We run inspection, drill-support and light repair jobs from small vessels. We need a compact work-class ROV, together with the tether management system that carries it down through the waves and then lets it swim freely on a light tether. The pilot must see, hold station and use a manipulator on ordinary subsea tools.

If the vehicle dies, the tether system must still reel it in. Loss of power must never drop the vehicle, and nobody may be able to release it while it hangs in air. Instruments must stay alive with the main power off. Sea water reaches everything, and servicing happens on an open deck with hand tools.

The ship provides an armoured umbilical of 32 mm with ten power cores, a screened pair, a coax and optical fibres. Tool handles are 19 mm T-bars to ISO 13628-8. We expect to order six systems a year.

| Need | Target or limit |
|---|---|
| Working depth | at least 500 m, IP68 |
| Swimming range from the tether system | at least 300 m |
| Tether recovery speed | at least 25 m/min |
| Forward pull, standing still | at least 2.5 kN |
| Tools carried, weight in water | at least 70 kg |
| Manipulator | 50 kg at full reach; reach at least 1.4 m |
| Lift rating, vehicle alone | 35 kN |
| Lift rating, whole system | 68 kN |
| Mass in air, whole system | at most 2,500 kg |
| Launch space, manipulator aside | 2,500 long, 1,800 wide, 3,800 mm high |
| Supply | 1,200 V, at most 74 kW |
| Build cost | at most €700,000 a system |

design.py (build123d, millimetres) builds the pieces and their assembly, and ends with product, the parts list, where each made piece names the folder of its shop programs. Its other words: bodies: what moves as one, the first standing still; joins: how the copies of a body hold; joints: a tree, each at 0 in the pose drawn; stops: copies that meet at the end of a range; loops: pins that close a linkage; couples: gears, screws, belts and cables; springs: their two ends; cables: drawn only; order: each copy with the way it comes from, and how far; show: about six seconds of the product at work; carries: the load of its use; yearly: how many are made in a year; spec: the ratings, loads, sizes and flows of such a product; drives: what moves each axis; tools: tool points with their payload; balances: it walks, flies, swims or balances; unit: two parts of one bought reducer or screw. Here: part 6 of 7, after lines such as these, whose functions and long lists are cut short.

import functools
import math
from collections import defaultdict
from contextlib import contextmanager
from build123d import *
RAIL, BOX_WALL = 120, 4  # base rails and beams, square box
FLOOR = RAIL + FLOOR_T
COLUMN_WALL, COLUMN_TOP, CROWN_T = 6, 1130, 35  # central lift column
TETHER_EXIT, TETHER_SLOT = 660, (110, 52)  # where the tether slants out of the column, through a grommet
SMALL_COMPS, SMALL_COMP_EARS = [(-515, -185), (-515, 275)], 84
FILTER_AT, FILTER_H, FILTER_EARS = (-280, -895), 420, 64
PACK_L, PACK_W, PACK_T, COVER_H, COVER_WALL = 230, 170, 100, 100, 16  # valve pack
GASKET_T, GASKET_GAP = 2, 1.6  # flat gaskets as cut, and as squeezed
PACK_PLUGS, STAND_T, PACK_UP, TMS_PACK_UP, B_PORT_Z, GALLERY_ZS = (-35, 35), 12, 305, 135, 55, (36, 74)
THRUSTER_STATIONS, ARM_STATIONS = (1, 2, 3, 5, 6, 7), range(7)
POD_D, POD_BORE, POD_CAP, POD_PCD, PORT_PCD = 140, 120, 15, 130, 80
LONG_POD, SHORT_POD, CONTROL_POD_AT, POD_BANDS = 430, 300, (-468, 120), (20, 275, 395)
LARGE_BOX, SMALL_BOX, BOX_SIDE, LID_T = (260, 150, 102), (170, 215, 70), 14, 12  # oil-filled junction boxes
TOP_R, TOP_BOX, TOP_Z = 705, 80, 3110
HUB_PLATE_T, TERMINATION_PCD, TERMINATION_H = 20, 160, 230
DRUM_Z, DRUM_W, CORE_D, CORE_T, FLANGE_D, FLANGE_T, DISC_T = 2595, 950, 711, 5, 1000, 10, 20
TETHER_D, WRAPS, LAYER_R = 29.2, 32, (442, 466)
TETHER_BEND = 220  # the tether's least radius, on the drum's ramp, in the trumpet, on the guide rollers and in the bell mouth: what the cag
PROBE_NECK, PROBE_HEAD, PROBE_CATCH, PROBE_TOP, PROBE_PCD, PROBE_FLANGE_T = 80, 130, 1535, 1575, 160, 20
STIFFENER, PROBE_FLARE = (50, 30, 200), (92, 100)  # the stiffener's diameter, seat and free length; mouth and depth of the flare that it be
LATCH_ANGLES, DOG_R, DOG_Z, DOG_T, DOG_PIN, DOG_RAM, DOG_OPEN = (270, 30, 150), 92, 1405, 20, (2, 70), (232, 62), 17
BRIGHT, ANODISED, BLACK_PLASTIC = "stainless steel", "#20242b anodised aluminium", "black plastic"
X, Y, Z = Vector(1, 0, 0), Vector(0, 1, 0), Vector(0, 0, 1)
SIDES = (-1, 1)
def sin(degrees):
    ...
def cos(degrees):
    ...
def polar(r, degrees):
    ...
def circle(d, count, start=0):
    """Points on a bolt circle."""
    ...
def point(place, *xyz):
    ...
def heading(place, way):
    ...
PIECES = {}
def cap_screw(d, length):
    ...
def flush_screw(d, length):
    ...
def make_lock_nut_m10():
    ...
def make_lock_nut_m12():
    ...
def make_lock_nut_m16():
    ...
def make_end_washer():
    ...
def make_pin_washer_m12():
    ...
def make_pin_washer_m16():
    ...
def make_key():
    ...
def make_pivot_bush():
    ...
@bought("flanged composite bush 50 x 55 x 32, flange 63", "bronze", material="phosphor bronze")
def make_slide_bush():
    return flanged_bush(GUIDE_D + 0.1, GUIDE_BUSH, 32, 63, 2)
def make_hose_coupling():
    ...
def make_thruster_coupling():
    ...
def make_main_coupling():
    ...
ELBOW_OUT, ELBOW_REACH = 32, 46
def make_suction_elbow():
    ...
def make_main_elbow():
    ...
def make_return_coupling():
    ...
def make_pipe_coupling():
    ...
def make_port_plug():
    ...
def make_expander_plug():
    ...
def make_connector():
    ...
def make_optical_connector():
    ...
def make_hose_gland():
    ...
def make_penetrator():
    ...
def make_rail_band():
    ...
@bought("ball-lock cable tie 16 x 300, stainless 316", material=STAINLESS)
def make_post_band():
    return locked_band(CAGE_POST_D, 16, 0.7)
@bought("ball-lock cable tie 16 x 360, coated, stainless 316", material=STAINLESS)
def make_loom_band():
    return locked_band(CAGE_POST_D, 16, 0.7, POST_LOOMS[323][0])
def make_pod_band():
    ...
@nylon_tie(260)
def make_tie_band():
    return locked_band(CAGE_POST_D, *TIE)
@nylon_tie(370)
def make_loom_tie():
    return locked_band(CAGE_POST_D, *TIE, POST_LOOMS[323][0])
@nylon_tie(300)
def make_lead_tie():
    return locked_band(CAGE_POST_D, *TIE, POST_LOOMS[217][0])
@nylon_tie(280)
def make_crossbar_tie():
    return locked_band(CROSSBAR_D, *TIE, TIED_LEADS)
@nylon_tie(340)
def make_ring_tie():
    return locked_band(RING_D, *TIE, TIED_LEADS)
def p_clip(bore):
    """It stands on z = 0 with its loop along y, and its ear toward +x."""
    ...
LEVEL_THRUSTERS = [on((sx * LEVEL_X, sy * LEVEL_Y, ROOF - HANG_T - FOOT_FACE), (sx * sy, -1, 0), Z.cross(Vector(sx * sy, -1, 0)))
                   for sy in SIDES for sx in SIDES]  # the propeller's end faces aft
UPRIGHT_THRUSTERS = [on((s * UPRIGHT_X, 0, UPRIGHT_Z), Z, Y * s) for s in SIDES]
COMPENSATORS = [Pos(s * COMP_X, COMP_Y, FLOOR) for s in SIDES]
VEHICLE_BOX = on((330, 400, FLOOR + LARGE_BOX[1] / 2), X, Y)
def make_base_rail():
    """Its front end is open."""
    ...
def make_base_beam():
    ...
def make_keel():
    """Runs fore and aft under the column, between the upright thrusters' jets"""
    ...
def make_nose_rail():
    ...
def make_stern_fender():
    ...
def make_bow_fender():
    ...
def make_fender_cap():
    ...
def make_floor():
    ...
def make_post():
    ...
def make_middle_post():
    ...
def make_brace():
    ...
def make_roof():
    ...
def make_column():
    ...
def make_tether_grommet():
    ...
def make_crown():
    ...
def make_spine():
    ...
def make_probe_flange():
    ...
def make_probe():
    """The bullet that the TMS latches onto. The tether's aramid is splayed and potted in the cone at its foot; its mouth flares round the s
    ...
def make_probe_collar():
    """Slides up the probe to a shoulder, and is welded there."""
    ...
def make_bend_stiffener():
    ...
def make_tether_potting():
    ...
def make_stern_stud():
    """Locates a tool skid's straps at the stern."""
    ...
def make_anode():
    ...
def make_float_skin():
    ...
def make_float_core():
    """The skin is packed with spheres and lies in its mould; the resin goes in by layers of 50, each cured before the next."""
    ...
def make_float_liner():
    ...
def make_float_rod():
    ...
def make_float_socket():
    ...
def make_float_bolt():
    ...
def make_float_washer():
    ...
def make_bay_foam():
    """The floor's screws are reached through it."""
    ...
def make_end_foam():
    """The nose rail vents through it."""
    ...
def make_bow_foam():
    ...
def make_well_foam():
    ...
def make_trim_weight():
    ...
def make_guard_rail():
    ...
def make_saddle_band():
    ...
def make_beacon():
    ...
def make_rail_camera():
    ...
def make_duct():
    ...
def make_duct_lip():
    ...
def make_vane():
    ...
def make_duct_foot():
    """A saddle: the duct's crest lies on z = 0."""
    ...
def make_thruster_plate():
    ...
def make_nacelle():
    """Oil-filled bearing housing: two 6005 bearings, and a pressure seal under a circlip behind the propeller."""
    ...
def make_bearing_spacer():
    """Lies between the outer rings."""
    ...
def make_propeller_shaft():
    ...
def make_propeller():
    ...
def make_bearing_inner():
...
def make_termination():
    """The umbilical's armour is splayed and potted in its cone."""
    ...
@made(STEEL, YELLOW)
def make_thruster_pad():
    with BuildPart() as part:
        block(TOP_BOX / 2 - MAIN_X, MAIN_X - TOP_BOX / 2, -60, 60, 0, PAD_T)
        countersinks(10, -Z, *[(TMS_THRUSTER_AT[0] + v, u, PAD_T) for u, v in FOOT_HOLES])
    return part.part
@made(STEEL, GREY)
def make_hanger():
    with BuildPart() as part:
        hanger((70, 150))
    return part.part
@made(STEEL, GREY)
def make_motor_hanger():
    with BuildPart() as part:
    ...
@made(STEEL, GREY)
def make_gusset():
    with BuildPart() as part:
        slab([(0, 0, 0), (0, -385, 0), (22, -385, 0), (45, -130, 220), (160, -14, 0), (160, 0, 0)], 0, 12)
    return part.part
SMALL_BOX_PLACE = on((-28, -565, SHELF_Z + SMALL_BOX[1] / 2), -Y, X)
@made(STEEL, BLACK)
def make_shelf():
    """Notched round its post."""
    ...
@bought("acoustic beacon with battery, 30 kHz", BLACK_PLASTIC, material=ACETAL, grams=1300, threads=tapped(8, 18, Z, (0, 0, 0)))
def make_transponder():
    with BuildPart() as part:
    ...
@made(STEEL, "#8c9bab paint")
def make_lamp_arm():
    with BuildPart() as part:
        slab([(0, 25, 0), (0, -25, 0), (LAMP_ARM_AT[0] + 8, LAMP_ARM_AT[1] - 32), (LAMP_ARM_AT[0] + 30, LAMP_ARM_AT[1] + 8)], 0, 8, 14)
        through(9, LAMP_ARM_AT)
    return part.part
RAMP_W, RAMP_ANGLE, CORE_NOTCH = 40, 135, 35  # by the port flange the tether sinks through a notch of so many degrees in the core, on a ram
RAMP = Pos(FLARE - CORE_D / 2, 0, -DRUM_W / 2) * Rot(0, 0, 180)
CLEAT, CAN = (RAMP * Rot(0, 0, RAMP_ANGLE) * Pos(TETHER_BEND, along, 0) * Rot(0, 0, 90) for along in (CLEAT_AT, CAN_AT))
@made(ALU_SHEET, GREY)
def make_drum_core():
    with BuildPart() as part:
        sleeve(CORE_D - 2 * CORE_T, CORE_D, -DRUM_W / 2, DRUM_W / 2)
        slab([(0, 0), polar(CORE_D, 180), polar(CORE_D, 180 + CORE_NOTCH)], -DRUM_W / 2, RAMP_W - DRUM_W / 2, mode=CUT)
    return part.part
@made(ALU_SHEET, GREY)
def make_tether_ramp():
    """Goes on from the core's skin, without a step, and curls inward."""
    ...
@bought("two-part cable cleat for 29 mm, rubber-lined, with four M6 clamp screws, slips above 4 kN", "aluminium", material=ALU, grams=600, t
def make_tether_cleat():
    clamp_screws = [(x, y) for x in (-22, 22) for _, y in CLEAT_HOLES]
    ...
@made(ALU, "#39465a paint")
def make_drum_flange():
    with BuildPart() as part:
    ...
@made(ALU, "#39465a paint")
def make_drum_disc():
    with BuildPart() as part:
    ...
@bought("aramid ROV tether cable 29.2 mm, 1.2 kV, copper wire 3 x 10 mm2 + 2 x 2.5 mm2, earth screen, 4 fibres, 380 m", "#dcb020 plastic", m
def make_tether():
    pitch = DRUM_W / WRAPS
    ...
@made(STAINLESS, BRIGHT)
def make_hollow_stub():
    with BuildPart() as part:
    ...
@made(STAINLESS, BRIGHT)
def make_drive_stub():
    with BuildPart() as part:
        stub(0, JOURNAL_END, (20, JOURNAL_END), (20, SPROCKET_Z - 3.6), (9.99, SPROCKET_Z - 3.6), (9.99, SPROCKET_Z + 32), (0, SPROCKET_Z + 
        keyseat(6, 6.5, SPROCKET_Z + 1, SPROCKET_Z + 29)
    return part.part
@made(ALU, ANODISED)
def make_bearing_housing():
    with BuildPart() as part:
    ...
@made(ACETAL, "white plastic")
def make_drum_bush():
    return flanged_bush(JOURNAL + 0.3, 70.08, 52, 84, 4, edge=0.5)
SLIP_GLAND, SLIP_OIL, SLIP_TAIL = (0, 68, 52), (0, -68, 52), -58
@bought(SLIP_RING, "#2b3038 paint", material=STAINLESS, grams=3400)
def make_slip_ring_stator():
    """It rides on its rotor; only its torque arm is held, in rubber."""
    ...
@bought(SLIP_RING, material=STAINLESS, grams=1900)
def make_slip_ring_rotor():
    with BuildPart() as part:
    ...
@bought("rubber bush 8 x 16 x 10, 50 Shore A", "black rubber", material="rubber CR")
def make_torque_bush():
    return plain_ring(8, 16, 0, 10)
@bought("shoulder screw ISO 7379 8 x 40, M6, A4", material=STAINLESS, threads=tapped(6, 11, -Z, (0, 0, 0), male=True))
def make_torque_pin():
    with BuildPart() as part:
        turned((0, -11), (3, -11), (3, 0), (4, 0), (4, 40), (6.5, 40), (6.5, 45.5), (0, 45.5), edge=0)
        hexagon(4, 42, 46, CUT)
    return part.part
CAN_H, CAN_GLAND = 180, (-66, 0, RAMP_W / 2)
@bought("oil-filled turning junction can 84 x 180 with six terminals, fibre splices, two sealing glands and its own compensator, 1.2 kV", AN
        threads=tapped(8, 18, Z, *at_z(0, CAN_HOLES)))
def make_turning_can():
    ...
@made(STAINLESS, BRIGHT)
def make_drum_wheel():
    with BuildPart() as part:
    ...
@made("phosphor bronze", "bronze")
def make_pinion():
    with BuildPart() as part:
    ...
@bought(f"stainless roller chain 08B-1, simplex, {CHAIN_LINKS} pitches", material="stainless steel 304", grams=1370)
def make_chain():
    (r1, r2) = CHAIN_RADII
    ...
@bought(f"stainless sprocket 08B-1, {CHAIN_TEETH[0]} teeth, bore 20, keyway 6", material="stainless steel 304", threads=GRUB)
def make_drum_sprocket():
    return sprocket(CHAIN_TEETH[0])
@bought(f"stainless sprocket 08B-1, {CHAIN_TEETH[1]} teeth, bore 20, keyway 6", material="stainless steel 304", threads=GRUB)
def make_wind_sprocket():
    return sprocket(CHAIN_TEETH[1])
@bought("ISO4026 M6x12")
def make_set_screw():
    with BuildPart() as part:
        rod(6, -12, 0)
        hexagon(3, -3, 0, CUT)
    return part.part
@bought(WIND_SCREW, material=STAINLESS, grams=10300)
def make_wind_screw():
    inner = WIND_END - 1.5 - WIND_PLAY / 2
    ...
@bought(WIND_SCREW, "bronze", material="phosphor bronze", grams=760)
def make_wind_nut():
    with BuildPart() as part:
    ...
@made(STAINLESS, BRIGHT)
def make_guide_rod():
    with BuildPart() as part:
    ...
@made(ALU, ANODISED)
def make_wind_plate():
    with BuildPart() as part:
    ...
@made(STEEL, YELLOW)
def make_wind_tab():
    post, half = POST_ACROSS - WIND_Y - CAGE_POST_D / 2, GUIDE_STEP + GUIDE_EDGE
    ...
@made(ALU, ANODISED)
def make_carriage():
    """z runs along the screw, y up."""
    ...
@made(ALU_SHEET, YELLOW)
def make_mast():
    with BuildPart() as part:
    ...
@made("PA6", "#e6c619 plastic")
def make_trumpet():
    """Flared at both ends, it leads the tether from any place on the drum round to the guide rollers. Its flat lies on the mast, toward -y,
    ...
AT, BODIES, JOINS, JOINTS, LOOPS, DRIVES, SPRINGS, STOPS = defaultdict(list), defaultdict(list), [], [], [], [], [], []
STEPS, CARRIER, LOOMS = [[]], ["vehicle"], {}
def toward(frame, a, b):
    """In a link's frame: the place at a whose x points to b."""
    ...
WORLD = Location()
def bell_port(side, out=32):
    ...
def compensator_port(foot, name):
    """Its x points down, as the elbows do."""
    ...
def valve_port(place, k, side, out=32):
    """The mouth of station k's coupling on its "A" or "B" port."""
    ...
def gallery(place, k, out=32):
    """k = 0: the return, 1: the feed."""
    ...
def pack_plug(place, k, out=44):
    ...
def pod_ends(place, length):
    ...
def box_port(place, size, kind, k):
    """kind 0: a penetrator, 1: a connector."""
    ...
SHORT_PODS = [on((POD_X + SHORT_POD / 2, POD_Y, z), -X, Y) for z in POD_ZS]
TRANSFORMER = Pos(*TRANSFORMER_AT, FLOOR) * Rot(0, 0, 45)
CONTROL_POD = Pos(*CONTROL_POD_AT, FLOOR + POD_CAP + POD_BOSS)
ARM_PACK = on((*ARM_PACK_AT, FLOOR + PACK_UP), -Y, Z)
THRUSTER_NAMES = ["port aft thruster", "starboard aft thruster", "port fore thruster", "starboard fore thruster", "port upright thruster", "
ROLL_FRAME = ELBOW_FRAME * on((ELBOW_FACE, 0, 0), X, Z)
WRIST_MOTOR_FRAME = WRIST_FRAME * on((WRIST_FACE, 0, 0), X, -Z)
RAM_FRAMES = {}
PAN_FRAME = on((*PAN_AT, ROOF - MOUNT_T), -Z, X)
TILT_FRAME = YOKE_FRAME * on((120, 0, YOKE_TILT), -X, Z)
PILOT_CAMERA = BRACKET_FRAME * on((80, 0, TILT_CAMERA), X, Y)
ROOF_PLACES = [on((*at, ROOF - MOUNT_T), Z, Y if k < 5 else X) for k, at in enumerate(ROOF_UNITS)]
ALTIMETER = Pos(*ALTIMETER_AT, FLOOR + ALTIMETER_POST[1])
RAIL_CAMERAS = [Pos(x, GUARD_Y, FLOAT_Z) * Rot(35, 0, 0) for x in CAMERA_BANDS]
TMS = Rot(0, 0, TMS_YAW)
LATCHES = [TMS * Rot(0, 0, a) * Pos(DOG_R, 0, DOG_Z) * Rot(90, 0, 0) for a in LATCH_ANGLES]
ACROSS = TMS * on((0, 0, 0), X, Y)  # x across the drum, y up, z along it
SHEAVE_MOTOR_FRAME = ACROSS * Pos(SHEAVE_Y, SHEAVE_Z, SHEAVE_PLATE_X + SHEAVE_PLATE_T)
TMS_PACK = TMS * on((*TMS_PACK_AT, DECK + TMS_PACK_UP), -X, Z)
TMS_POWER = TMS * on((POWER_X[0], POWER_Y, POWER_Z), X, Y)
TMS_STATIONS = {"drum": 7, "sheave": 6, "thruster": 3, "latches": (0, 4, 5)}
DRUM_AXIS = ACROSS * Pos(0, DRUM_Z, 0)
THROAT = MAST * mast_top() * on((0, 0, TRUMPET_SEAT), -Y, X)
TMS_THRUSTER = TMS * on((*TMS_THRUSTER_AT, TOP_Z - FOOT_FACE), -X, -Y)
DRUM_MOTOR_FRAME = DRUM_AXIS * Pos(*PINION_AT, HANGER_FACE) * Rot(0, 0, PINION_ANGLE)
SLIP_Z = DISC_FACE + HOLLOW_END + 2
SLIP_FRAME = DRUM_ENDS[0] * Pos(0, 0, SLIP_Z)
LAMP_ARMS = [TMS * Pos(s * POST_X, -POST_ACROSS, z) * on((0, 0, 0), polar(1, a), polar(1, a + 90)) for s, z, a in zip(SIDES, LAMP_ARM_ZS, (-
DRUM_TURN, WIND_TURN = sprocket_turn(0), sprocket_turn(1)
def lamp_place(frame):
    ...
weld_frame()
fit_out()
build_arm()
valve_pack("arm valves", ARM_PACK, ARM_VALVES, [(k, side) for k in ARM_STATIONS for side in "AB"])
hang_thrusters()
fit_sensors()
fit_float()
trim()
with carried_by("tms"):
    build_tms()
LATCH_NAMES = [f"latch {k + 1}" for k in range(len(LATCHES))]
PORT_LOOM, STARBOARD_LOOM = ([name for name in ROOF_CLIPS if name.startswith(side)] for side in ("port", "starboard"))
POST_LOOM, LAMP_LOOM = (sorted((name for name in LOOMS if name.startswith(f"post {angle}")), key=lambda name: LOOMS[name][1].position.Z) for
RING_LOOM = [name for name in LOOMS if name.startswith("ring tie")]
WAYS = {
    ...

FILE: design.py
    "sonar": [*PORT_LOOM],
    "altimeter": [(-225, -260, 665), (-110, -210, 705), *STARBOARD_LOOM[:2], (170, 395, 655), (240, 565, 355), (385, 685, 200)],
    "oil level 1": [(-270, -970, 495), (115, -750, 605)],
    "oil level 2": [(370, -910, 510)],
    "box oil level 1": [(-300, 0, 500), (-50, 350, 650)],
    "box oil level 2": [(-430, 275, 560), (-100, 400, 650)],
    "rail camera 1": [(-200, -560, 840), (-65, -695, 830), (5, -915, 850)],
    "rail camera 2": [(-200, -555, 825), (-45, -700, 820), (30, -920, 840)],
    "umbilical core": [(-20, -20, 3145), (-50, -95, 3075), (-60, -210, 3070), (-45, -285, 3070), (30, -435, 3060), (105, -535, 2905)],
    "slip ring feed": [(60, -605, 2735), (85, -535, 2850), (55, -415, 2995), (-20, -270, 3080), (-240, -95, 3095), (-500, -135, 3070), (-605, -100, 3015), (-620, 25, 2930), (-600, 95, 2825)],
    "umbilical signals": [(-30, 10, 3175), (-255, 5, 3080), (-505, -105, 3060), (-585, -180, 2940), (-590, -210, 2290), *LAMP_LOOM[::-1], (-455, -240, 1480), (-360, -255, 1435)],
    "deck feed": [(15, -655, 2645), (-115, -635, 2480), (-155, -620, 2250), (-165, -615, 1905), (-210, -525, 1765), "crossbar tie", (-475, -265, 1755), (-390, -170, 1720), (-140, -180, 1610), (-20, -310, 1510)],
    "TMS motor power": [(-35, -185, 1520), (-480, -210, 1535), (-600, -220, 1650)],
    "deck box supply": [(-80, -300, 1505)],
    "TMS valve power": [(-270, -205, 1575)],
    "TMS valve bus": [(-470, -405, 1640), (-490, -285, 1580), (-530, -170, 1585), (-510, -100, 1695), (-530, -20, 1730)],
    "TMS lamp": [(-305, -340, 1485), *LAMP_LOOM, (-565, -300, 2090)],
    "slip ring oil": [(75, -335, 1510), (-235, -320, 1515), (-490, -235, 1560), (-595, 25, 1790), (-590, 130, 2030)],
    "TMS camera": [*RING_LOOM, (355, -505, 1545), *POST_LOOM[:3], (365, -455, 2175)],
    "switch 1": [(-220, -230, 1525)],
    "switch 2": [(-190, -265, 1525), (-15, -145, 1505)],
    "switch 3": [(-145, -220, 1500), (-45, 20, 1405), (0, 110, 1400)],
    "switch 4": [*RING_LOOM, (345, -505, 1545), *POST_LOOM[:6], (485, -455, 2840), (590, -285, 2760)],
}
CABLES, RUNS = [], []
HOSE, LEAD, BRAID = "black rubber", "#262a30 rubber", BRIGHT


def mouth(frame, at=(0, 0, 0), out=Z, body="vehicle"):
    """Where a line leaves a coupling, plug or gland."""
    return body, point(frame, *at), heading(frame, out)


def gland(place, size, k, body="vehicle"):
    """A box's penetrator: the cable goes on through it, to where its cores part or to the terminal block."""
    frame, inside = box_port(place, size, 0, k), BOX_SIDE + 2 if size == LARGE_BOX else (size[0] - TERMINAL_W) / 2
    return *mouth(frame, body=body), [mouth(frame, (0, 0, -40 - inside), body=body)]


def in_loom(name, d, before):
    """A line that comes from the point before settles in the lowest free place of a clip or tie."""
    body, place, bore, lines = LOOMS[name]
    spots = [(x / 2, y / 2) for y in range(-bore, bore) for x in range(-bore, bore) if math.hypot(x, y) <= bore - d]
    lines.append((next(p for p in spots if all(math.dist(p, q) >= (d + other) / 2 for q, other in lines)), d))
    along = heading(place, Z)
    return [body, point(place, *lines[-1][0], 0), along * math.copysign(1, along.dot(place.position - Vector(before)))]


def line(name, d, finish, start, end):
    """start and end may list, after the mouth, the points that lie behind it."""
    RUNS.append((name, d, finish, start, end))
    body, between = start[0], []
    for way in WAYS.get(name, ()):
        if way in LOOMS:
            between.append(in_loom(way, d, (between[-1] if between else start)[1]))
            body = between[-1][0]
        elif isinstance(way, str):
            body = way
        else:
            between.append([body, list(way)])
    first, last = ([*(each[3] if len(each) > 3 else ()), each[:3]] for each in (start, end))
    CABLES.append({"d": d, "finish": finish, "through": [*map(list, first), *between, *[[body, at, -out] for body, at, out in last[::-1]]]})


def hose_pair(name, d, pack, station, frame, ports, out, body, home="vehicle"):
    for side, port in zip("AB", ports):
        line(f"{name} {side}", d, HOSE, mouth(valve_port(pack, station, side), body=home), mouth(frame, port, out, body))


def pod_plug(place, length, k):
    return mouth(pod_ends(place, length)[1], (*POD_PORTS[k], POD_CAP + 44))


def tail(place, size, body="vehicle"):
    """The plug at the back of a lamp or camera."""
    return mouth(place, (-size[1] / 2 - 16, 0, -size[2] / 2 - 14), -X, body)


def rotary_ports(d, side=1):
    return [(s * 10, side * (d / 2 + 12), 14) for s in SIDES]

def run_tether():
    bend = [["swivel", point(ACROSS, *round_the_bend(a), 0), heading(ACROSS, (-sin(a), -cos(a), 0))] for a in (50, 25, 0)]
    leaves, lean = polar(LAYER_R[1], 0), 40  # it comes down to the trumpet's flare this far off its axis
    flare = point(THROAT, 0, TETHER_BEND * (1 - cos(lean)), -TETHER_BEND * sin(lean))
    reeved = [
        ["tms", point(DRUM_AXIS, *leaves, 0), heading(DRUM_AXIS, (leaves[1], -leaves[0], 0))],
        ["traverse", flare, heading(THROAT, (0, -sin(lean), cos(lean)))], ["traverse", THROAT.position, heading(THROAT, Z)], *bend,
        ["vehicle", (0, 0, PROBE_TOP - PROBE_FLARE[1] + STIFFENER[2]), -Z], ["vehicle", (0, 0, COLUMN_TOP), -Z], ["vehicle", (0, 0, TETHER_EXIT + 148), -Z]]
    line("tether tail", TETHER_D, PIECES["Tether"]["finish"], (*mouth(WORLD, (0, (RAIL - COLUMN_WALL) / 2, TETHER_EXIT), (Y * sin(42) - Z * cos(42))), reeved), gland(VEHICLE_BOX, LARGE_BOX, 0))
    drum = DRUM_AXIS * Rot(0, 0, DRUM_TURN)
    ramp = [mouth(drum * RAMP * Rot(0, 0, RAMP_ANGLE * k / 5), (TETHER_BEND, 0, RAMP_W / 2), Y, "drum") for k in range(6)]
    line("tether root", TETHER_D, PIECES["Tether"]["finish"], (*ramp[-1], ramp[:-1]), mouth(drum * CAN, CAN_GLAND, -X, "drum"))
    rotor, stub_mouth, level = (mouth(drum, (0, 0, z), Z, "drum") for z in (-SLIP_Z - SLIP_TAIL, -DRUM_W / 2, CAN_H - DRUM_W / 2))
    across = Vector(CAN.position.X, CAN.position.Y)
    *bow, crest = (mouth(drum, across / 2 * (1 - cos(a)) + Z * (CAN_H + (across.length * sin(a) - DRUM_W) / 2), across.normalized() * sin(a) + Z * cos(a), "drum") for a in range(30, 180, 30))
    line("slip ring tail", 20, LEAD, (*crest, [rotor, stub_mouth, level, *bow]), mouth(drum * CAN, (0, 0, CAN_H), Z, "drum"))


def compensator_mouth(foot, name):
    return mouth(compensator_port(foot, name), *(((0, 0, 32), Z) if name == "fore" else ((ELBOW_REACH, 0, ELBOW_OUT), X)))


def run_hydraulics():
    port, starboard = (functools.partial(compensator_mouth, foot) for foot in COMPENSATORS)
    filter_place = Pos(*FILTER_AT, FLOOR)
    line("pump make-up", 32, HOSE, starboard("port"), mouth(HPU, PUMP_MAKE_UP, -Y))
    line("pump drain", 22, BRAID, mouth(HPU, PUMP_DRAIN, -Y), port("port"))
    line("bell housing oil", 10, HOSE, mouth(HPU, PUMP_FLUSH, -Y), mouth(bell_port(-1)))
    line("compensator link", 22, BRAID, starboard("starboard"), port("starboard"))
    line("arm supply", 14, HOSE, mouth(filter_place, Z * 32 + FILTER_PORTS[0]), mouth(gallery(ARM_PACK, 1)))
    line("arm return", 14, BRAID, port("fore"), mouth(gallery(ARM_PACK, 0)))
    oil = [mouth(Pos(*at, FLOOR), (0, 0, 275)) for at in SMALL_COMPS]
    line("motor oil", 8, HOSE, oil[0], mouth(HPU, MOTOR_OIL, -X))
    line("box oil", 8, HOSE, oil[1], mouth(box_port(VEHICLE_BOX, LARGE_BOX, 1, 3)))
    tails = [mouth(ROOF_PLACES[6], (*polar(COLLECTOR_R, a), COLLECTOR_Z), Vector(polar(1, a))) for a in COLLECTOR_ANGLES[:-1]]
    line("case drains", 22, HOSE, mouth(ROOF_PLACES[6], (0, 0, COLLECTOR_OUTLET), -Z), starboard("fore"))
    for name, place, station, drain in zip(THRUSTER_NAMES, LEVEL_THRUSTERS + UPRIGHT_THRUSTERS, THRUSTER_STATIONS, tails):
        hose_pair(name, 16, THRUSTER_PACK, station, place, THRUSTER_PORTS, -Z, "vehicle")
        line(f"{name} drain", 12, HOSE, drain, mouth(place, THRUSTER_DRAIN, -Z))
    users = [(name, RAM_FRAMES[name], ram_ports((WRIST_RAM if name == "wrist" else ARM_RAM)[0]), Y, f"{name} barrel") for name in RAM_FRAMES]
    users += [("forearm roll", ROLL_FRAME, rotary_ports(78), Y, "elbow"), ("wrist roll", WRIST_MOTOR_FRAME, rotary_ports(72), Y, "wrist pitch"),
              ("jaw", WRIST_MOTOR_FRAME, rotary_ports(72, -1), -Y, "wrist pitch")]
    for station, (name, *user) in reversed([*zip(ARM_STATIONS, users)]):
        hose_pair(name, 7, ARM_PACK, station, *user)
    for k, name in enumerate(("TMS return", "TMS supply")):
        line(name, 16, HOSE, mouth(TMS_POWER, POWER_PORTS[k], -Z, "tms"), mouth(gallery(TMS_PACK, k), body="tms"))
    for name, frame, ports, out in (("drum", DRUM_MOTOR_FRAME, orbit_ports(DRUM_MOTOR_L), Z), ("sheave", SHEAVE_MOTOR_FRAME, orbit_ports(SHEAVE_MOTOR_L), Z), ("thruster", TMS_THRUSTER, THRUSTER_PORTS, -Z)):
        hose_pair(f"TMS {name}", 13 if name == "thruster" else 10, TMS_PACK, TMS_STATIONS[name], frame, ports, out, "swivel" if name == "sheave" else "tms", "tms")
    line("TMS thruster drain", 7, BRAID, mouth(TMS_POWER, POWER_DRAIN, -Z, "tms"), mouth(TMS_THRUSTER, THRUSTER_DRAIN, -Z, "tms"))
    for name, frame, station in zip(LATCH_NAMES, LATCHES, TMS_STATIONS["latches"]):
        line(name, 7, HOSE, mouth(valve_port(TMS_PACK, station, "A"), body="tms"), mouth(toward(frame, DOG_RAM, DOG_PIN), (76, -32, 0), -Y, f"{name} barrel"))


def run_vehicle_leads():
    control, sensors, lamps = (functools.partial(pod_plug, *pod) for pod in ((CONTROL_POD, LONG_POD), (SHORT_PODS[0], SHORT_POD), (SHORT_PODS[1], SHORT_POD)))
    supply = [mouth(TRANSFORMER, at) for at in TRANSFORMER_PORTS]
    line("motor power", 22, LEAD, gland(VEHICLE_BOX, LARGE_BOX, 1), mouth(HPU, MOTOR_GLAND, -Z))
    line("transformer feed", 12, LEAD, mouth(box_port(VEHICLE_BOX, LARGE_BOX, 1, 0)), supply[0])
    line("fibres", 8, LEAD, mouth(box_port(VEHICLE_BOX, LARGE_BOX, 1, HIGH_PORT)), control(FIBRE_PORT))
    line("control power", 10, LEAD, supply[1], control(5))
    line("lamp power", 10, LEAD, supply[2], lamps(4))
    for name, pack, power, data in (("thruster valve", THRUSTER_PACK, 3, 0), ("arm valve", ARM_PACK, 4, 1)):
        line(f"{name} power", 10, LEAD, supply[power], mouth(pack_plug(pack, 0)))
        line(f"{name} bus", 8, LEAD, control(data), mouth(pack_plug(pack, 1)))
    line("sensor pod link", 8, LEAD, control(2), sensors(0))
    line("lamp pod link", 8, LEAD, control(3), lamps(0))
    for k, place in enumerate(ROOF_PLACES[:4]):
        line(f"lamp {k + 1}", 8, LEAD, lamps((3, 5)[k // 2]), tail(place, LAMP))
    line("pan", 7, LEAD, lamps(2), mouth(PAN_FRAME, rotary_ports(80)[0], Y))
    line("tilt", 7, LEAD, lamps(1), mouth(TILT_FRAME, rotary_ports(80)[0], Y, "camera pan"))
    line("arm camera", 7, LEAD, sensors(1), tail(ROOF_PLACES[4], CAMERA))
    line("pilot camera", 7, LEAD, sensors(2), tail(PILOT_CAMERA, CAMERA, "camera tilt"))
    line("sonar", 7, LEAD, sensors(3), mouth(ROOF_PLACES[5], (0, -58, -40), -Y))
    line("altimeter", 7, LEAD, sensors(5), mouth(ALTIMETER, (0, -41, -40), -Y))
    for k, place in enumerate(RAIL_CAMERAS):
        line(f"rail camera {k + 1}", 9, LEAD, sensors(4), mouth(place, (0, 8, -69), -Z))
    for name, piece, at, out, pack in (("oil level", "Level switch", LEVEL_LEAD, -Z, THRUSTER_PACK), ("box oil level", "Small compensator", SMALL_COMP_LEAD, -Y, ARM_PACK)):
        for k, place in enumerate(AT[piece]):
            line(f"{name} {k + 1}", 5, LEAD, mouth(place, at, out), mouth(pack_plug(pack, 1)))


def tms_box_port(place, size, kind, k):
    return mouth(TMS * box_port(place, size, kind, k), body="tms") if kind else gland(TMS * place, size, k, "tms")


def run_tms_leads():
    upper, deck = (functools.partial(tms_box_port, *box) for box in ((SMALL_BOX_PLACE, SMALL_BOX), (DECK_BOX_PLACES[0], LARGE_BOX)))
    supply = [mouth(TMS * DECK_BOX_PLACES[1], at, -Z, "tms") for at in TMS_SUPPLY_PORTS]
    cone = TOP_Z + TOP_BOX + HUB_PLATE_T
    CABLES.append({"d": 32, "finish": "galvanised steel", "through": [["tms", (0, 0, cone + TERMINATION_H + 120), -Z], ["tms", (0, 0, cone + 60), -Z]]})  # the umbilical, from the ship
    line("umbilical core", 20, LEAD, mouth(WORLD, (0, -4, cone + 60), -Z, "tms"), upper(0, 1))
    line("umbilical signals", 7, LEAD, mouth(WORLD, (0, 11, cone + 60), -Z, "tms"), deck(0, 0))
    line("slip ring feed", 20, LEAD, upper(0, 0), mouth(SLIP_FRAME, SLIP_GLAND, Y, "tms"))
    line("deck feed", 12, LEAD, upper(1, 0), supply[4])
    line("TMS motor power", 12, LEAD, supply[0], mouth(TMS_POWER, POWER_GLAND, -Z, "tms"))
    line("deck box supply", 8, LEAD, deck(0, 1), supply[1])
    line("TMS valve power", 8, LEAD, supply[1], mouth(pack_plug(TMS_PACK, 0), body="tms"))
    line("TMS valve bus", 8, LEAD, deck(1, 0), mouth(pack_plug(TMS_PACK, 1), body="tms"))
    line("TMS lamp", 7, LEAD, supply[2], tail(lamp_place(LAMP_ARMS[0]), LAMP, "tms"))
    line("slip ring oil", 12, BRAID, supply[3], mouth(SLIP_FRAME, SLIP_OIL, -Y, "tms"))
    line("TMS camera", 7, LEAD, deck(1, 2), tail(lamp_place(LAMP_ARMS[1]), CAMERA, "tms"))
    for k, place in enumerate(AT["Proximity switch"] + AT["Payout counter"]):
        line(f"switch {k + 1}", 5, LEAD, deck(1, 1 if k < len(LATCHES) else 3), mouth(place, (0, 0, 34), Z, "tms"))


# ---------------------------------------------------------------- the wiring inside boxes, valve packs and pods
def wire(frame, body, d, start, leaves, *more, colour="#c0281e"):
    """A lead in the frame's coordinates; more: the points that it passes, then its end and the way it arrives there."""
    *ways, end, arrives = more
    CABLES.append({"d": d, "finish": f"{colour} plastic", "through": [list(mouth(frame, start, leaves, body)), *[[body, point(frame, *p)] for p in ways], list(mouth(frame, end, arrives, body))]})


FIBRE, EARTH = "#e6c619", "#7fb51f"


WIRE_ENTRY = BOX_SIDE + (TERMINAL_FOOT + TERMINAL_H) / 2


def terminal(poles, name, side):
    """In a large box: the mouth of a pole's lower (-1) or upper (1) clamp."""
    return Vector(pole_x(poles.index(name), len(poles)), TERMINAL_Y + side * TERMINAL_W / 2, WIRE_ENTRY)


def wire_box(place, body, poles, cables, tails):
    """cables, tails: the cores that each penetrator and each small port brings in, as the pole that each goes to, with its diameter."""
    penetrators, ports = box_ports(LARGE_BOX)
    for ((x, y, _), _), cores in zip(penetrators, cables):
        for (u, v), (name, d) in zip(circle(15, len(cores), 180), cores.items()):
            wire(place, body, d, (x + u, y + v, BOX_SIDE + 2), Z, terminal(poles, name, -1), Y)
    for k, ((at, out), cores) in enumerate(zip(ports, tails)):
        for (u, v), (name, d) in zip(circle(7, len(cores), 180), cores.items()):
            start, end = Vector(at) - out * 12 + Vector(u, 0, v), terminal(poles, name, 1)
            wire(place, body, d, start, -Y, (start + end) / 2 + Z * 3 * k, end, -Y)
    wire(place, body, 2.5, point(terminal_seat(LARGE_BOX), *EARTH_TIP), Z, terminal(poles, "earth", 1), -Y, colour=EARTH)


def wire_boxes():
    instruments, video, bus = ({name: d for name in names} for names, d in ((POWER_POLES[:2], 3), (("video", "video screen"), 1.5), (("bus A", "bus B"), 1.5)))
    tether, motor = ({**{f"{phase} {way}": 6 for phase in "UVW"}, "earth": 2.5} for way in ("in", "out"))
    wire_box(VEHICLE_BOX, "vehicle", POWER_POLES, (instruments | tether, motor), (instruments,))
    for k, phase in enumerate("WVU"):
        start, end = (terminal(POWER_POLES, f"{phase} {way}", 1) for way in ("in", "out"))
        wire(VEHICLE_BOX, "vehicle", 5, start, Y, start + Vector(20, 17, 6 * k), end + Vector(-20, 17, 6 * k), end, -Y)
    deck = TMS * DECK_BOX_PLACES[0]
    supply, board, latches, counter = (dict.fromkeys(names, 1.5) for names in (("0 V", "24 V"), SIGNAL_POLES[:8], SIGNAL_POLES[2:5] + SIGNAL_POLES[7:9], ("switch 4", "switch supply", "0 V")))
    wire_box(deck, "tms", SIGNAL_POLES, (bus | video, supply | {"earth": 1.5}), (board, latches, supply | video, counter))
    for name in ("water", "0 V"):
        wire(deck, "tms", 1.5, point(BOX_PROBE, 0, 0, WATER_PROBE[2]), Y, terminal(SIGNAL_POLES, name, -1), Y)
    upper, ((at, out),) = TMS * SMALL_BOX_PLACE, box_ports(SMALL_BOX)[1]
    wire(upper, "tms", 5, Vector(at) - out * 12, -out, (TERMINAL_W / 2, 0, WIRE_ENTRY), -out)
    wire(upper * terminal_seat(SMALL_BOX), "tms", 2.5, EARTH_TIP, Z, (pole_x(len(POWER_POLES) - 1, len(POWER_POLES)), TERMINAL_W / 2, WIRE_ENTRY - BOX_SIDE), -Y, colour=EARTH)


def wire_fibres():
    """Through the upper box from the umbilical to the slip ring's lead; in the termination box from the tether to the cassette, and on to the optical connector."""
    ((_, first, z), _), ((_, second, _), _) = box_ports(SMALL_BOX)[0]
    wall = SMALL_BOX[0] / 2 - BOX_SIDE
    wire(TMS * SMALL_BOX_PLACE, "tms", 2, (wall, second, z + 11), -X, (wall - 44, (first + second) / 2, z + 11), (wall, first, z + 11), X, colour=FIBRE)
    (tether, _), (port, out) = box_ports(LARGE_BOX)[0][0], box_ports(LARGE_BOX)[1][HIGH_PORT]
    edge = CASSETTE[0] / 2
    wire(VEHICLE_BOX, "vehicle", 2, (tether[0] - 8, tether[1] - 9, BOX_SIDE + 2), Z, (-edge, CASSETTE_Y, BOX_SIDE + 36), X, colour=FIBRE)
    wire(VEHICLE_BOX, "vehicle", 2, (edge, CASSETTE_Y, HIGH_PORT_Z), X, (edge + 32, CASSETTE_Y + 32, HIGH_PORT_Z), (edge + 9, 22, HIGH_PORT_Z), Vector(port) - out * 12, out, colour=FIBRE)


def wire_valve_pack(place, body):
    cover = place * Pos(0, 0, PACK_T + GASKET_GAP)
    power, bus, switches, coils, water = (Vector(x, -y, BOSS_Z - h) for x, y, h in VALVE_SOCKETS.values())
    for x, y in VALVES:
        coil = Vector(x, y, VALVE_H - GASKET_GAP)
        pins = Vector(math.copysign(coils.X, x), math.copysign(6 if abs(x) > 50 else 2, y), coils.Z)
        way = ((pins - coil).normalized() + Z).normalized()
        wire(cover, body, 3, coil, way, pins, way)  # three cores: one to each coil, and their common return
    feed, data = (Vector(PACK_L / 2 - 12, y, PLUG_Z) for y in PACK_PLUGS)
    wire(cover, body, 3.5, feed, -X, (81, -45, 47), (67, -40, 54), power, Z)
    wire(cover, body, 3, data, -X, (66, 57, 51), (-55, 51, 49), (-85, 15, 51), (-74, -22, 58), bus, Z)
    wire(cover, body, 3, data, -X, (64, 61, 43), (-35, 55, 50), (-57, 38, 61), switches, Z)
    wire(cover, body, 2, point(COVER_PROBE, 0, 0, WATER_PROBE[2]), X, (-50, 57, 66), (30, 54, 62), (55, 34, 64), water, Z)


MODULE_END = "module"


def wire_pod(place, length, sockets=None):
    """sockets: where the cores of each port's tail, and last the module's lead, are plugged in on the board; MODULE_END leads to the module. Without them the tails go to the gyro."""
    head, eye, module = pod_ends(place, length)[1], -25 - TRAY_EYE, MODULE_L / 2 - 25 - BOARD_UP
    probe = Vector(0, POD_PROBE.position.Y, 25 + WATER_PROBE[2] - length)
    if sockets:
        along, across, up = CONTROL_SOCKETS["water probe"]
        water = Vector(-across, TRAY_Y + 6 + up, -25 - BOARD_UP - along)
        wire(head, "vehicle", 2, probe, Z, water + Vector(-8, 28, -12), water, -Y)
        along, across, up = CONTROL_SOCKETS[sockets[-1]]
        wire(head, "vehicle", 2.5, (-8, -30, module), Z, (-6, -28, eye - 13), (0, TRAY_Y, eye), (-0.3 * across, 14, eye + 8), (-0.7 * across, 38, eye - 6), (-across, 26, eye - 25),
             (-across, TRAY_Y + 6 + up, -25 - BOARD_UP - along), -Y)
    else:
        wire(head, "vehicle", 2.5, (0, 0, 25 + TRANSDUCER_L - length), Z, (0, 0, -62 - 25 - BOARD_UP), Z)  # from the depth transducer
        wire(head, "vehicle", 2, probe, Z, (20, 20, -62 - 25 - BOARD_UP), Z)
    for (x, y), name in [(at, name) for k, at in enumerate(POD_PORTS) for name in (sockets[k] if sockets else ["gyro"])]:
        ways = [(x, y, -28)]
        if name == MODULE_END:
            behind = [(0.95 * x, 12, eye + 12), (0.92 * x, TRAY_Y, eye), (0.75 * x, -34, eye - 12)] if y > 0 else []  # through the tray
            wire(head, "vehicle", 2.5, (x, y, POD_CAP - 12), -Z, *ways, *behind, (0.55 * x, -40 + 10 * (y > 0), module), -Z)
            continue
        if y < 0:  # through the tray
            ways = [(x, y, -22), (x, max(y, -36), -38), (0.92 * x, TRAY_Y, eye)]
        if not sockets:
            wire(head, "vehicle", 2.5, (x, y, POD_CAP - 12), -Z, *ways, (0.7 * x, 14 + 0.35 * y, 62 - 25 - BOARD_UP), -Z)
            continue
        along, across, up = CONTROL_SOCKETS[name]
        socket = Vector(-across, TRAY_Y + 6 + up, -25 - BOARD_UP - along)
        if y < 0:
            ways.append((0.8 * x, 14, eye - 4))
        if along > 0:  # over the board's parts, to its far end
            ways.append((0.4 * (x - across), 32, -110))
        ways.append(socket + Vector((x - socket.X) / 4 * (along < 0), 26, 14 if along > 0 or y > 0 else 6))
        wire(head, "vehicle", 2.5, (x, y, POD_CAP - 12), -Z, *ways, socket, -Y)


def wire_insides():
    wire_boxes()
    wire_fibres()
    for place, body in ((THRUSTER_PACK, "vehicle"), (ARM_PACK, "vehicle"), (TMS_PACK, "tms")):
        wire_valve_pack(place, body)
    # Ports: thruster valves, arm valves, sensor pod (its video coax goes to the modem), lamp pod, fibres, supply; then the modem's own lead.
    wire_pod(CONTROL_POD, LONG_POD, (["bus 1"], ["bus 2"], ["link 1", MODULE_END], ["link 2"], [MODULE_END], ["24 V"], "link 3"))
    wire_pod(SHORT_PODS[0], SHORT_POD)
    # Ports: the link from the control pod (power and bus), tilt, pan, two lamps, 110 V, two lamps; then the dimmer's inputs.
    wire_pod(SHORT_PODS[1], SHORT_POD, (["24 V", "bus 1"], ["tilt"], ["pan"], [MODULE_END], [MODULE_END], [MODULE_END], "dimmers"))


# The ship's power unit is left out. It feeds four 1200 V circuits, each on cores of its own and with its own breaker, contactor and insulation monitor;
# the stop button opens both pumps' contactors. So the instruments run with the pumps off, and the TMS reels in a vehicle that is dead.
#   Vehicle's pump, three-phase, 35 A, 3 x 10 mm2: umbilical > upper box > slip ring > its tail > turning can > tether > termination box > motor.
#   Vehicle's instruments, single-phase, 2.2 A, 2 x 2.5 mm2: the same way to the termination box > transformer.
#   TMS's pump, three-phase, 5 A, 3 x 1.5 mm2: umbilical > upper box > deck feed > through terminals in the TMS transformer > power unit.
#   TMS's instruments, single-phase, 0.7 A, 2 x 1.5 mm2: umbilical > upper box > deck feed > TMS transformer.
#   The upper box has a pole for each of these ten cores, and its last for earth. Each box's earth screw is wired to the cables' screen.
#   No signal enters a 1200 V box, and no 1200 V the deck box: the umbilical's screened pair and coax part from its cores in the termination.
#   110 V, 18 A: transformer > lamp pod's dimmer > four lamps (2.3 A each); TMS transformer (4.5 A) > TMS lamp.
#   24 V, 25 A: transformer > both valve boards (eight valves each, with two coils of 1 A that work in turn) and control pod (6 A) > link 1 > sensor pod
#               (gyro, depth, cameras, sonar, altimeter), link 2 > lamp pod (pan and tilt, 1.5 A each), link 3 > modem.
#               TMS transformer (10 A) > TMS valve board > deck box > switches; TMS transformer > deck box > camera.
#   Light: umbilical > upper box > slip ring > tether > splice cassette in the termination box > two optical connectors > modem.
#   Orders and readings: modem > link 3 > RS-485 on the control board > bus 1 and 2 > valve boards; > link 1 > gyro; > link 2 > lamp pod's board > pan,
#               tilt, dimmer. Video: cameras > multiplexer in the sensor pod > the link's coax > modem.
#               The TMS's board is on a pair of the umbilical, and reads the latch switches and the payout counter.
#               It stops paying out with five wraps left on the drum, which take the pull off the cleat.
#   Alarms: a water probe in each pod and valve cover and in the deck box > its board; water in a 1200 V box trips that circuit's insulation monitor.
#               The main compensators' level switches > thruster valve board: the first contact warns, the second shuts the valves and stops the pump.
#               The small compensators' contacts > arm valve board.
#   Oil at 180 bar, 165 L/min at the pump's power limit: pump > filter > valve packs > two hoses to each thruster, cylinder and motor.
#               Five thrusters can have their 32 L/min at once; all six together run at 1700 rpm.
#               Their return goes straight into the pump's inlet, and the compensators make up only what is missing.
#   The thrusters' cases drain by hoses of 8 bore > collector > 16 bore > starboard compensator: at 1 L/min each, their seals are 0.5 to 0.7 bar above the sea.
#   The pump's case drains by its own hose to the port compensator. The bell housing shares that oil.
#   Leads that end in a hose gland lie in oil-filled hose: small compensator > termination box > transformer > valve covers;
#   TMS transformer > valve cover > deck box, TMS transformer > upper box, and TMS transformer > slip ring.
#   Each box and cover is filled by its lower plug and bled by its upper one.
#   With no current every valve centres, the pilot checks hold the arm, the drum's brake closes and springs shut the latches.
run_tether()
run_hydraulics()
run_vehicle_leads()
run_tms_leads()
wire_insides()


if __name__ == "__main__":
    assembly = Compound(children=[
        *[place * make_base_rail() for place in AT["Base rail"]],  # Base rail
        *[place * make_base_beam() for place in AT["Base beam"]],  # Base beam
        *[place * make_keel() for place in AT["Keel"]],  # Keel
        *[place * make_nose_rail() for place in AT["Nose rail"]],  # Nose rail
        *[place * make_stern_fender() for place in AT["Stern fender"]],  # Stern fender
        *[place * make_fender_cap() for place in AT["Fender cap"]],  # Fender cap
        *[place * make_bow_fender() for place in AT["Bow fender"]],  # Bow fender
        *[place * make_floor() for place in AT["Floor"]],  # Floor
        *[place * make_post() for place in AT["Post"]],  # Post
        *[place * make_middle_post() for place in AT["Middle post"]],  # Middle post
        *[place * make_brace() for place in AT["Brace"]],  # Brace
        *[place * make_column() for place in AT["Column"]],  # Column
        *[place * make_motor_cradle() for place in AT["Motor cradle"]],  # Motor cradle
        *[place * make_valve_stand() for place in AT["Valve stand"]],  # Valve stand
        *[place * make_anchor_post() for place in AT["Anchor post"]],  # Anchor post
        *[place * make_slew_anchor() for place in AT["Slew anchor"]],  # Slew anchor
        *[place * make_stern_stud() for place in AT["Stern stud"]],  # Stern stud
        *[place * make_altimeter_post() for place in AT["Altimeter post"]],  # Altimeter post
        *[place * make_roof() for place in AT["Roof"]],  # Roof
        *[place * make_pod_hanger() for place in AT["Pod hanger"]],  # Pod hanger
        *[place * make_pod_saddle() for place in AT["Pod saddle"]],  # Pod saddle
        *[place * make_spine() for place in AT["Spine"]],  # Spine
        *[place * make_crown() for place in AT["Crown"]],  # Crown
        *[place * make_bow_foam() for place in AT["Bow foam"]],  # Bow foam
        *[place * cap_screw(8, 30) for place in AT["Screw M8x30"]],  # Screw M8x30
        *[place * make_transformer() for place in AT["Transformer"]],  # Transformer
        *[place * cap_screw(10, 20) for place in AT["Screw M10x20"]],  # Screw M10x20
        *[place * make_motor_stator() for place in AT["Motor stator"]],  # Motor stator
        *[place * make_motor_rotor() for place in AT["Motor rotor"]],  # Motor rotor
        *[place * make_coupling() for place in AT["Coupling"]],  # Coupling
        *[place * make_bell_housing() for place in AT["Bell housing"]],  # Bell housing
        *[place * cap_screw(12, 40) for place in AT["Screw M12x40"]],  # Screw M12x40
        *[place * make_pump() for place in AT["Pump"]],  # Pump
        *[place * make_pump_shaft() for place in AT["Pump shaft"]],  # Pump shaft
        *[place * cap_screw(12, 35) for place in AT["Screw M12x35"]],  # Screw M12x35
        *[place * make_gauge() for place in AT["Gauge"]],  # Gauge
        *[place * make_pipe_coupling() for place in AT["Pipe coupling"]],  # Pipe coupling
        *[place * make_return_coupling() for place in AT["Return coupling"]],  # Return coupling
        *[place * make_hose_coupling() for place in AT["Hose coupling"]],  # Hose coupling
        *[place * make_port_plug() for place in AT["Port plug"]],  # Port plug
        *[place * make_motor_strap() for place in AT["Motor strap"]],  # Motor strap
        *[place * cap_screw(8, 20) for place in AT["Screw M8x20"]],  # Screw M8x20
        *[place * make_pod_tube() for place in AT["Pod tube"]],  # Pod tube
        *[place * make_pod_head() for place in AT["Pod head"]],  # Pod head
        *[place * make_pod_seal() for place in AT["Pod seal"]],  # Pod seal
        *[place * make_connector() for place in AT["Connector"]],  # Connector
        *[place * make_relief_valve() for place in AT["Relief valve"]],  # Relief valve
        *[place * make_pod_tray() for place in AT["Pod tray"]],  # Pod tray
        *[place * cap_screw(6, 16) for place in AT["Screw M6x16"]],  # Screw M6x16
        *[place * make_gyro() for place in AT["Gyro"]],  # Gyro
        *[place * cap_screw(3, 8) for place in AT["Screw M3x8"]],  # Screw M3x8
        *[place * cap_screw(5, 25) for place in AT["Screw M5x25"]],  # Screw M5x25
        *[place * make_sensor_pod_base() for place in AT["Sensor pod base"]],  # Sensor pod base
        *[place * make_water_probe() for place in AT["Water probe"]],  # Water probe
        *[place * make_depth_transducer() for place in AT["Depth transducer"]],  # Depth transducer
        *[place * make_board_spacer() for place in AT["Board spacer"]],  # Board spacer
        *[place * make_control_board() for place in AT["Control board"]],  # Control board
        *[place * cap_screw(3, 12) for place in AT["Screw M3x12"]],  # Screw M3x12
        *[place * make_dimmer() for place in AT["Dimmer"]],  # Dimmer
        *[place * make_pod_base() for place in AT["Pod base"]],  # Pod base
        *[place * make_control_pod_tube() for place in AT["Control pod tube"]],  # Control pod tube
        *[place * make_pod_band() for place in AT["Pod band"]],  # Pod band
        *[place * make_optical_connector() for place in AT["Optical connector"]],  # Optical connector
        *[place * make_modem() for place in AT["Modem"]],  # Modem
        *[place * make_large_box() for place in AT["Large box"]],  # Large box
        *[place * make_penetrator() for place in AT["Penetrator"]],  # Penetrator
        *[place * make_hose_gland() for place in AT["Hose gland"]],  # Hose gland
        *[place * make_splice_cassette() for place in AT["Splice cassette"]],  # Splice cassette
        *[place * cap_screw(5, 12) for place in AT["Screw M5x12"]],  # Screw M5x12
        *[place * make_earth_tag() for place in AT["Earth tag"]],  # Earth tag
        *[place * cap_screw(5, 8) for place in AT["Screw M5x8"]],  # Screw M5x8
        *[place * make_terminal_block() for place in AT["Terminal block"]],  # Terminal block
        *[place * make_large_gasket() for place in AT["Large gasket"]],  # Large gasket
        *[place * make_large_lid() for place in AT["Large lid"]],  # Large lid
        *[place * cap_screw(6, 30) for place in AT["Screw M6x30"]],  # Screw M6x30
        *[place * cap_screw(8, 25) for place in AT["Screw M8x25"]],  # Screw M8x25
        *[place * make_small_compensator() for place in AT["Small compensator"]],  # Small compensator
        *[place * make_delivery_pipe() for place in AT["Delivery pipe"]],  # Delivery pipe
        *[place * make_filter() for place in AT["Filter"]],  # Filter
        *[place * make_main_coupling() for place in AT["Main coupling"]],  # Main coupling
        *[place * make_return_pipe() for place in AT["Return pipe"]],  # Return pipe
        *[place * make_thruster_manifold() for place in AT["Thruster manifold"]],  # Thruster manifold
        *[place * make_expander_plug() for place in AT["Expander plug"]],  # Expander plug
        *[place * make_valve() for place in AT["Valve"]],  # Valve
        *[place * make_cover_gasket() for place in AT["Cover gasket"]],  # Cover gasket
        *[place * make_valve_cover() for place in AT["Valve cover"]],  # Valve cover
        *[place * make_valve_board() for place in AT["Valve board"]],  # Valve board
        *[place * cap_screw(6, 65) for place in AT["Screw M6x65"]],  # Screw M6x65
        *[place * make_thruster_coupling() for place in AT["Thruster coupling"]],  # Thruster coupling
        *[place * cap_screw(10, 30) for place in AT["Screw M10x30"]],  # Screw M10x30
        *[place * make_pressure_pipe() for place in AT["Pressure pipe"]],  # Pressure pipe
        *[place * make_compensator_base() for place in AT["Compensator base"]],  # Compensator base
        *[place * make_compensator_seal() for place in AT["Compensator seal"]],  # Compensator seal
        *[place * make_compensator_barrel() for place in AT["Compensator barrel"]],  # Compensator barrel
        *[place * make_compensator_piston() for place in AT["Compensator piston"]],  # Compensator piston
        *[place * make_magnet_band() for place in AT["Magnet band"]],  # Magnet band
        *[place * make_guide_band() for place in AT["Guide band"]],  # Guide band
        *[place * make_compensator_spring() for place in AT["Compensator spring"]],  # Compensator spring

        *[place * make_compensator_cap() for place in AT["Compensator cap"]],  # Compensator cap
        *[place * make_oil_relief_valve() for place in AT["Oil relief valve"]],  # Oil relief valve
        *[place * make_suction_elbow() for place in AT["Suction elbow"]],  # Suction elbow
        *[place * make_main_elbow() for place in AT["Main elbow"]],  # Main elbow
        *[place * make_tie_rod() for place in AT["Tie rod"]],  # Tie rod
        *[place * make_lock_nut_m10() for place in AT["Lock nut M10"]],  # Lock nut M10
        *[place * make_level_switch() for place in AT["Level switch"]],  # Level switch
        *[place * make_anode() for place in AT["Anode"]],  # Anode
        *[place * cap_screw(8, 55) for place in AT["Screw M8x55"]],  # Screw M8x55
        *[place * make_king_pin() for place in AT["King pin"]],  # King pin
        *[place * make_turret() for place in AT["Turret"]],  # Turret
        *[place * make_slew_lever() for place in AT["Slew lever"]],  # Slew lever
        *[place * make_shoulder_cheek() for place in AT["Shoulder cheek"]],  # Shoulder cheek
        *[place * make_pivot_bush() for place in AT["Pivot bush"]],  # Pivot bush
        *[place * make_king_bush() for place in AT["King bush"]],  # King bush
        *[place * make_king_cap() for place in AT["King cap"]],  # King cap
        *[place * cap_screw(12, 30) for place in AT["Screw M12x30"]],  # Screw M12x30
        *[place * make_arm_ram_barrel() for place in AT["Arm ram barrel"]],  # Arm ram barrel
        *[place * make_arm_ram_rod() for place in AT["Arm ram rod"]],  # Arm ram rod
        *[place * make_pin_washer_m12() for place in AT["Pin washer M12"]],  # Pin washer M12
        *[place * make_lock_nut_m12() for place in AT["Lock nut M12"]],  # Lock nut M12
        *[place * make_barrel_pin() for place in AT["Barrel pin"]],  # Barrel pin
        *[place * make_rod_pin() for place in AT["Rod pin"]],  # Rod pin
        *[place * make_upper_arm_web() for place in AT["Upper arm web"]],  # Upper arm web
        *[place * make_upper_arm_plate() for place in AT["Upper arm plate"]],  # Upper arm plate
        *[place * make_pivot_pin() for place in AT["Pivot pin"]],  # Pivot pin
        *[place * make_pin_washer_m16() for place in AT["Pin washer M16"]],  # Pin washer M16
        *[place * make_lock_nut_m16() for place in AT["Lock nut M16"]],  # Lock nut M16
        *[place * make_actuator_flange() for place in AT["Actuator flange"]],  # Actuator flange
        *[place * make_elbow_cheek() for place in AT["Elbow cheek"]],  # Elbow cheek
        *[place * make_roll_actuator() for place in AT["Roll actuator"]],  # Roll actuator
        *[place * make_roll_output() for place in AT["Roll output"]],  # Roll output
        *[place * make_forearm_bulkhead() for place in AT["Forearm bulkhead"]],  # Forearm bulkhead
        *[place * make_forearm_plate() for place in AT["Forearm plate"]],  # Forearm plate
        *[place * make_wrist_cheek() for place in AT["Wrist cheek"]],  # Wrist cheek
        *[place * make_wrist_motor() for place in AT["Wrist motor"]],  # Wrist motor
        *[place * make_wrist_output() for place in AT["Wrist output"]],  # Wrist output
        *[place * make_wrist_ram_barrel() for place in AT["Wrist ram barrel"]],  # Wrist ram barrel
        *[place * make_wrist_ram_rod() for place in AT["Wrist ram rod"]],  # Wrist ram rod
        *[place * make_wrist_pin() for place in AT["Wrist pin"]],  # Wrist pin
        *[place * p_clip(32) for place in AT["Clip 32"]],  # Clip 32
        *[place * cap_screw(6, 12) for place in AT["Screw M6x12"]],  # Screw M6x12
        *[place * p_clip(25) for place in AT["Clip 25"]],  # Clip 25
        *[place * p_clip(22) for place in AT["Clip 22"]],  # Clip 22
        *[place * make_jaw_cylinder() for place in AT["Jaw cylinder"]],  # Jaw cylinder
        *[place * make_jaw_piston() for place in AT["Jaw piston"]],  # Jaw piston
        *[place * make_palm() for place in AT["Palm"]],  # Palm
        *[place * cap_screw(6, 70) for place in AT["Screw M6x70"]],  # Screw M6x70
        *[place * make_crosshead() for place in AT["Crosshead"]],  # Crosshead
        *[place * make_drive_link() for place in AT["Drive link"]],  # Drive link
        *[place * make_jaw_pin() for place in AT["Jaw pin"]],  # Jaw pin
        *[place * make_idler_link() for place in AT["Idler link"]],  # Idler link
        *[place * make_finger() for place in AT["Finger"]],  # Finger
        *[place * make_manifold() for place in AT["Manifold"]],  # Manifold
        *[place * make_medium_valve() for place in AT["Medium valve"]],  # Medium valve
        *[place * make_small_valve() for place in AT["Small valve"]],  # Small valve
        *[place * make_fine_valve() for place in AT["Fine valve"]],  # Fine valve
        *[place * make_thruster_plate() for place in AT["Thruster plate"]],  # Thruster plate
        *[place * make_nacelle() for place in AT["Nacelle"]],  # Nacelle
        *[place * make_vane() for place in AT["Vane"]],  # Vane
        *[place * make_duct() for place in AT["Duct"]],  # Duct
        *[place * make_duct_foot() for place in AT["Duct foot"]],  # Duct foot
        *[place * make_propeller_shaft() for place in AT["Propeller shaft"]],  # Propeller shaft
        *[place * make_bearing_inner() for place in AT["Bearing inner"]],  # Bearing inner
        *[place * make_bearing_outer() for place in AT["Bearing outer"]],  # Bearing outer
        *[place * make_bearing_spacer() for place in AT["Bearing spacer"]],  # Bearing spacer
        *[place * make_shaft_seal() for place in AT["Shaft seal"]],  # Shaft seal
        *[place * make_seal_circlip() for place in AT["Seal circlip"]],  # Seal circlip
        *[place * make_thruster_motor() for place in AT["Thruster motor"]],  # Thruster motor
        *[place * make_thruster_motor_shaft() for place in AT["Thruster motor shaft"]],  # Thruster motor shaft
        *[place * cap_screw(6, 25) for place in AT["Screw M6x25"]],  # Screw M6x25
        *[place * make_key() for place in AT["Key"]],  # Key
        *[place * make_propeller() for place in AT["Propeller"]],  # Propeller
        *[place * make_duct_lip() for place in AT["Duct lip"]],  # Duct lip
        *[place * cap_screw(4, 20) for place in AT["Screw M4x20"]],  # Screw M4x20
        *[place * flush_screw(10, 25) for place in AT["Flush screw M10x25"]],  # Flush screw M10x25
        *[place * cap_screw(10, 25) for place in AT["Screw M10x25"]],  # Screw M10x25
        *[place * make_thruster_angle() for place in AT["Thruster angle"]],  # Thruster angle
        *[place * flush_screw(10, 30) for place in AT["Flush screw M10x30"]],  # Flush screw M10x30
        *[place * make_mount_plate() for place in AT["Mount plate"]],  # Mount plate
        *[place * make_mount_pin() for place in AT["Mount pin"]],  # Mount pin
        *[place * make_lamp() for place in AT["Lamp"]],  # Lamp
        *[place * flush_screw(8, 20) for place in AT["Flush screw M8x20"]],  # Flush screw M8x20
        *[place * make_camera() for place in AT["Camera"]],  # Camera
        *[place * make_sonar() for place in AT["Sonar"]],  # Sonar
        *[place * make_drain_collector() for place in AT["Drain collector"]],  # Drain collector
        *[place * make_altimeter() for place in AT["Altimeter"]],  # Altimeter
        *[place * make_pan_plate() for place in AT["Pan plate"]],  # Pan plate
        *[place * make_rotator() for place in AT["Rotator"]],  # Rotator
        *[place * make_rotator_output() for place in AT["Rotator output"]],  # Rotator output
        *[place * make_pan_yoke() for place in AT["Pan yoke"]],  # Pan yoke
        *[place * cap_screw(8, 16) for place in AT["Screw M8x16"]],  # Screw M8x16
        *[place * make_tilt_bracket() for place in AT["Tilt bracket"]],  # Tilt bracket
        *[place * p_clip(54) for place in AT["Clip 54"]],  # Clip 54
        *[place * p_clip(40) for place in AT["Clip 40"]],  # Clip 40
        *[place * p_clip(46) for place in AT["Clip 46"]],  # Clip 46
        *[place * make_tether_grommet() for place in AT["Tether grommet"]],  # Tether grommet
        *[place * make_probe() for place in AT["Probe"]],  # Probe
        *[place * make_probe_collar() for place in AT["Probe collar"]],  # Probe collar
        *[place * make_probe_flange() for place in AT["Probe flange"]],  # Probe flange
        *[place * make_tether_potting() for place in AT["Tether potting"]],  # Tether potting
        *[place * make_bend_stiffener() for place in AT["Bend stiffener"]],  # Bend stiffener
        *[place * cap_screw(16, 50) for place in AT["Screw M16x50"]],  # Screw M16x50
        *[place * make_well_foam() for place in AT["Well foam"]],  # Well foam
        *[place * make_float_skin() for place in AT["Float skin"]],  # Float skin
        *[place * make_float_liner() for place in AT["Float liner"]],  # Float liner
        *[place * make_guard_rail() for place in AT["Guard rail"]],  # Guard rail
        *[place * make_float_core() for place in AT["Float core"]],  # Float core
        *[place * make_float_rod() for place in AT["Float rod"]],  # Float rod
        *[place * make_float_socket() for place in AT["Float socket"]],  # Float socket
        *[place * make_float_bolt() for place in AT["Float bolt"]],  # Float bolt
        *[place * make_float_washer() for place in AT["Float washer"]],  # Float washer
        *[place * make_rail_band() for place in AT["Rail band"]],  # Rail band
        *[place * make_rail_camera() for place in AT["Rail camera"]],  # Rail camera
        *[place * make_saddle_band() for place in AT["Saddle band"]],  # Saddle band
        *[place * make_beacon() for place in AT["Beacon"]],  # Beacon
        *[place * make_bay_foam() for place in AT["Bay foam"]],  # Bay foam
        *[place * make_end_washer() for place in AT["End washer"]],  # End washer
        *[place * cap_screw(8, 100) for place in AT["Screw M8x100"]],  # Screw M8x100
        *[place * make_end_foam() for place in AT["End foam"]],  # End foam
        *[place * make_trim_weight() for place in AT["Trim weight"]],  # Trim weight
        *[place * cap_screw(10, 110) for place in AT["Screw M10x110"]],  # Screw M10x110
        *[place * make_deck() for place in AT["Deck"]],  # Deck
        *[place * make_lower_ring() for place in AT["Lower ring"]],  # Lower ring
        *[place * make_inner_beam() for place in AT["Inner beam"]],  # Inner beam
        *[place * make_outer_beam() for place in AT["Outer beam"]],  # Outer beam
        *[place * make_outer_noggin() for place in AT["Outer noggin"]],  # Outer noggin
        *[place * make_inner_noggin() for place in AT["Inner noggin"]],  # Inner noggin
        *[place * make_standoff() for place in AT["Standoff"]],  # Standoff
        *[place * make_socket() for place in AT["Socket"]],  # Socket
        *[place * make_socket_cap() for place in AT["Socket cap"]],  # Socket cap
        *[place * make_latch_rail() for place in AT["Latch rail"]],  # Latch rail
        *[place * make_table_leg() for place in AT["Table leg"]],  # Table leg
        *[place * make_power_cradle() for place in AT["Power cradle"]],  # Power cradle
        *[place * make_tms_valve_stand() for place in AT["TMS valve stand"]],  # TMS valve stand
        *[place * make_buffer_spring() for place in AT["Buffer spring"]],  # Buffer spring
        *[place * make_buffer_plate() for place in AT["Buffer plate"]],  # Buffer plate
        *[place * make_buffer() for place in AT["Buffer"]],  # Buffer
        *[place * make_funnel() for place in AT["Funnel"]],  # Funnel
        *[place * make_funnel_flange() for place in AT["Funnel flange"]],  # Funnel flange
        *[place * make_signal_block() for place in AT["Signal block"]],  # Signal block
        *[place * make_tms_transformer() for place in AT["TMS transformer"]],  # TMS transformer
        *[place * make_dog() for place in AT["Dog"]],  # Dog
        *[place * make_dog_bush() for place in AT["Dog bush"]],  # Dog bush
        *[place * make_dog_pin() for place in AT["Dog pin"]],  # Dog pin
        *[place * make_latch_cylinder() for place in AT["Latch cylinder"]],  # Latch cylinder
        *[place * make_latch_piston() for place in AT["Latch piston"]],  # Latch piston
        *[place * make_dog_spring() for place in AT["Dog spring"]],  # Dog spring
        *[place * make_dog_clevis() for place in AT["Dog clevis"]],  # Dog clevis
        *[place * make_latch_pin() for place in AT["Latch pin"]],  # Latch pin
        *[place * make_clevis_pin() for place in AT["Clevis pin"]],  # Clevis pin
        *[place * make_proximity_switch() for place in AT["Proximity switch"]],  # Proximity switch
        *[place * make_tms_power_unit() for place in AT["TMS power unit"]],  # TMS power unit
        *[place * make_power_strap() for place in AT["Power strap"]],  # Power strap
        *[place * make_swivel_table() for place in AT["Swivel table"]],  # Swivel table
        *[place * make_slewing_outer() for place in AT["Slewing outer"]],  # Slewing outer
        *[place * make_slewing_inner() for place in AT["Slewing inner"]],  # Slewing inner
        *[place * make_dock_stop() for place in AT["Dock stop"]],  # Dock stop
        *[place * make_turntable() for place in AT["Turntable"]],  # Turntable
        *[place * make_sheave_bracket() for place in AT["Sheave bracket"]],  # Sheave bracket
        *[place * make_spring_lug() for place in AT["Spring lug"]],  # Spring lug
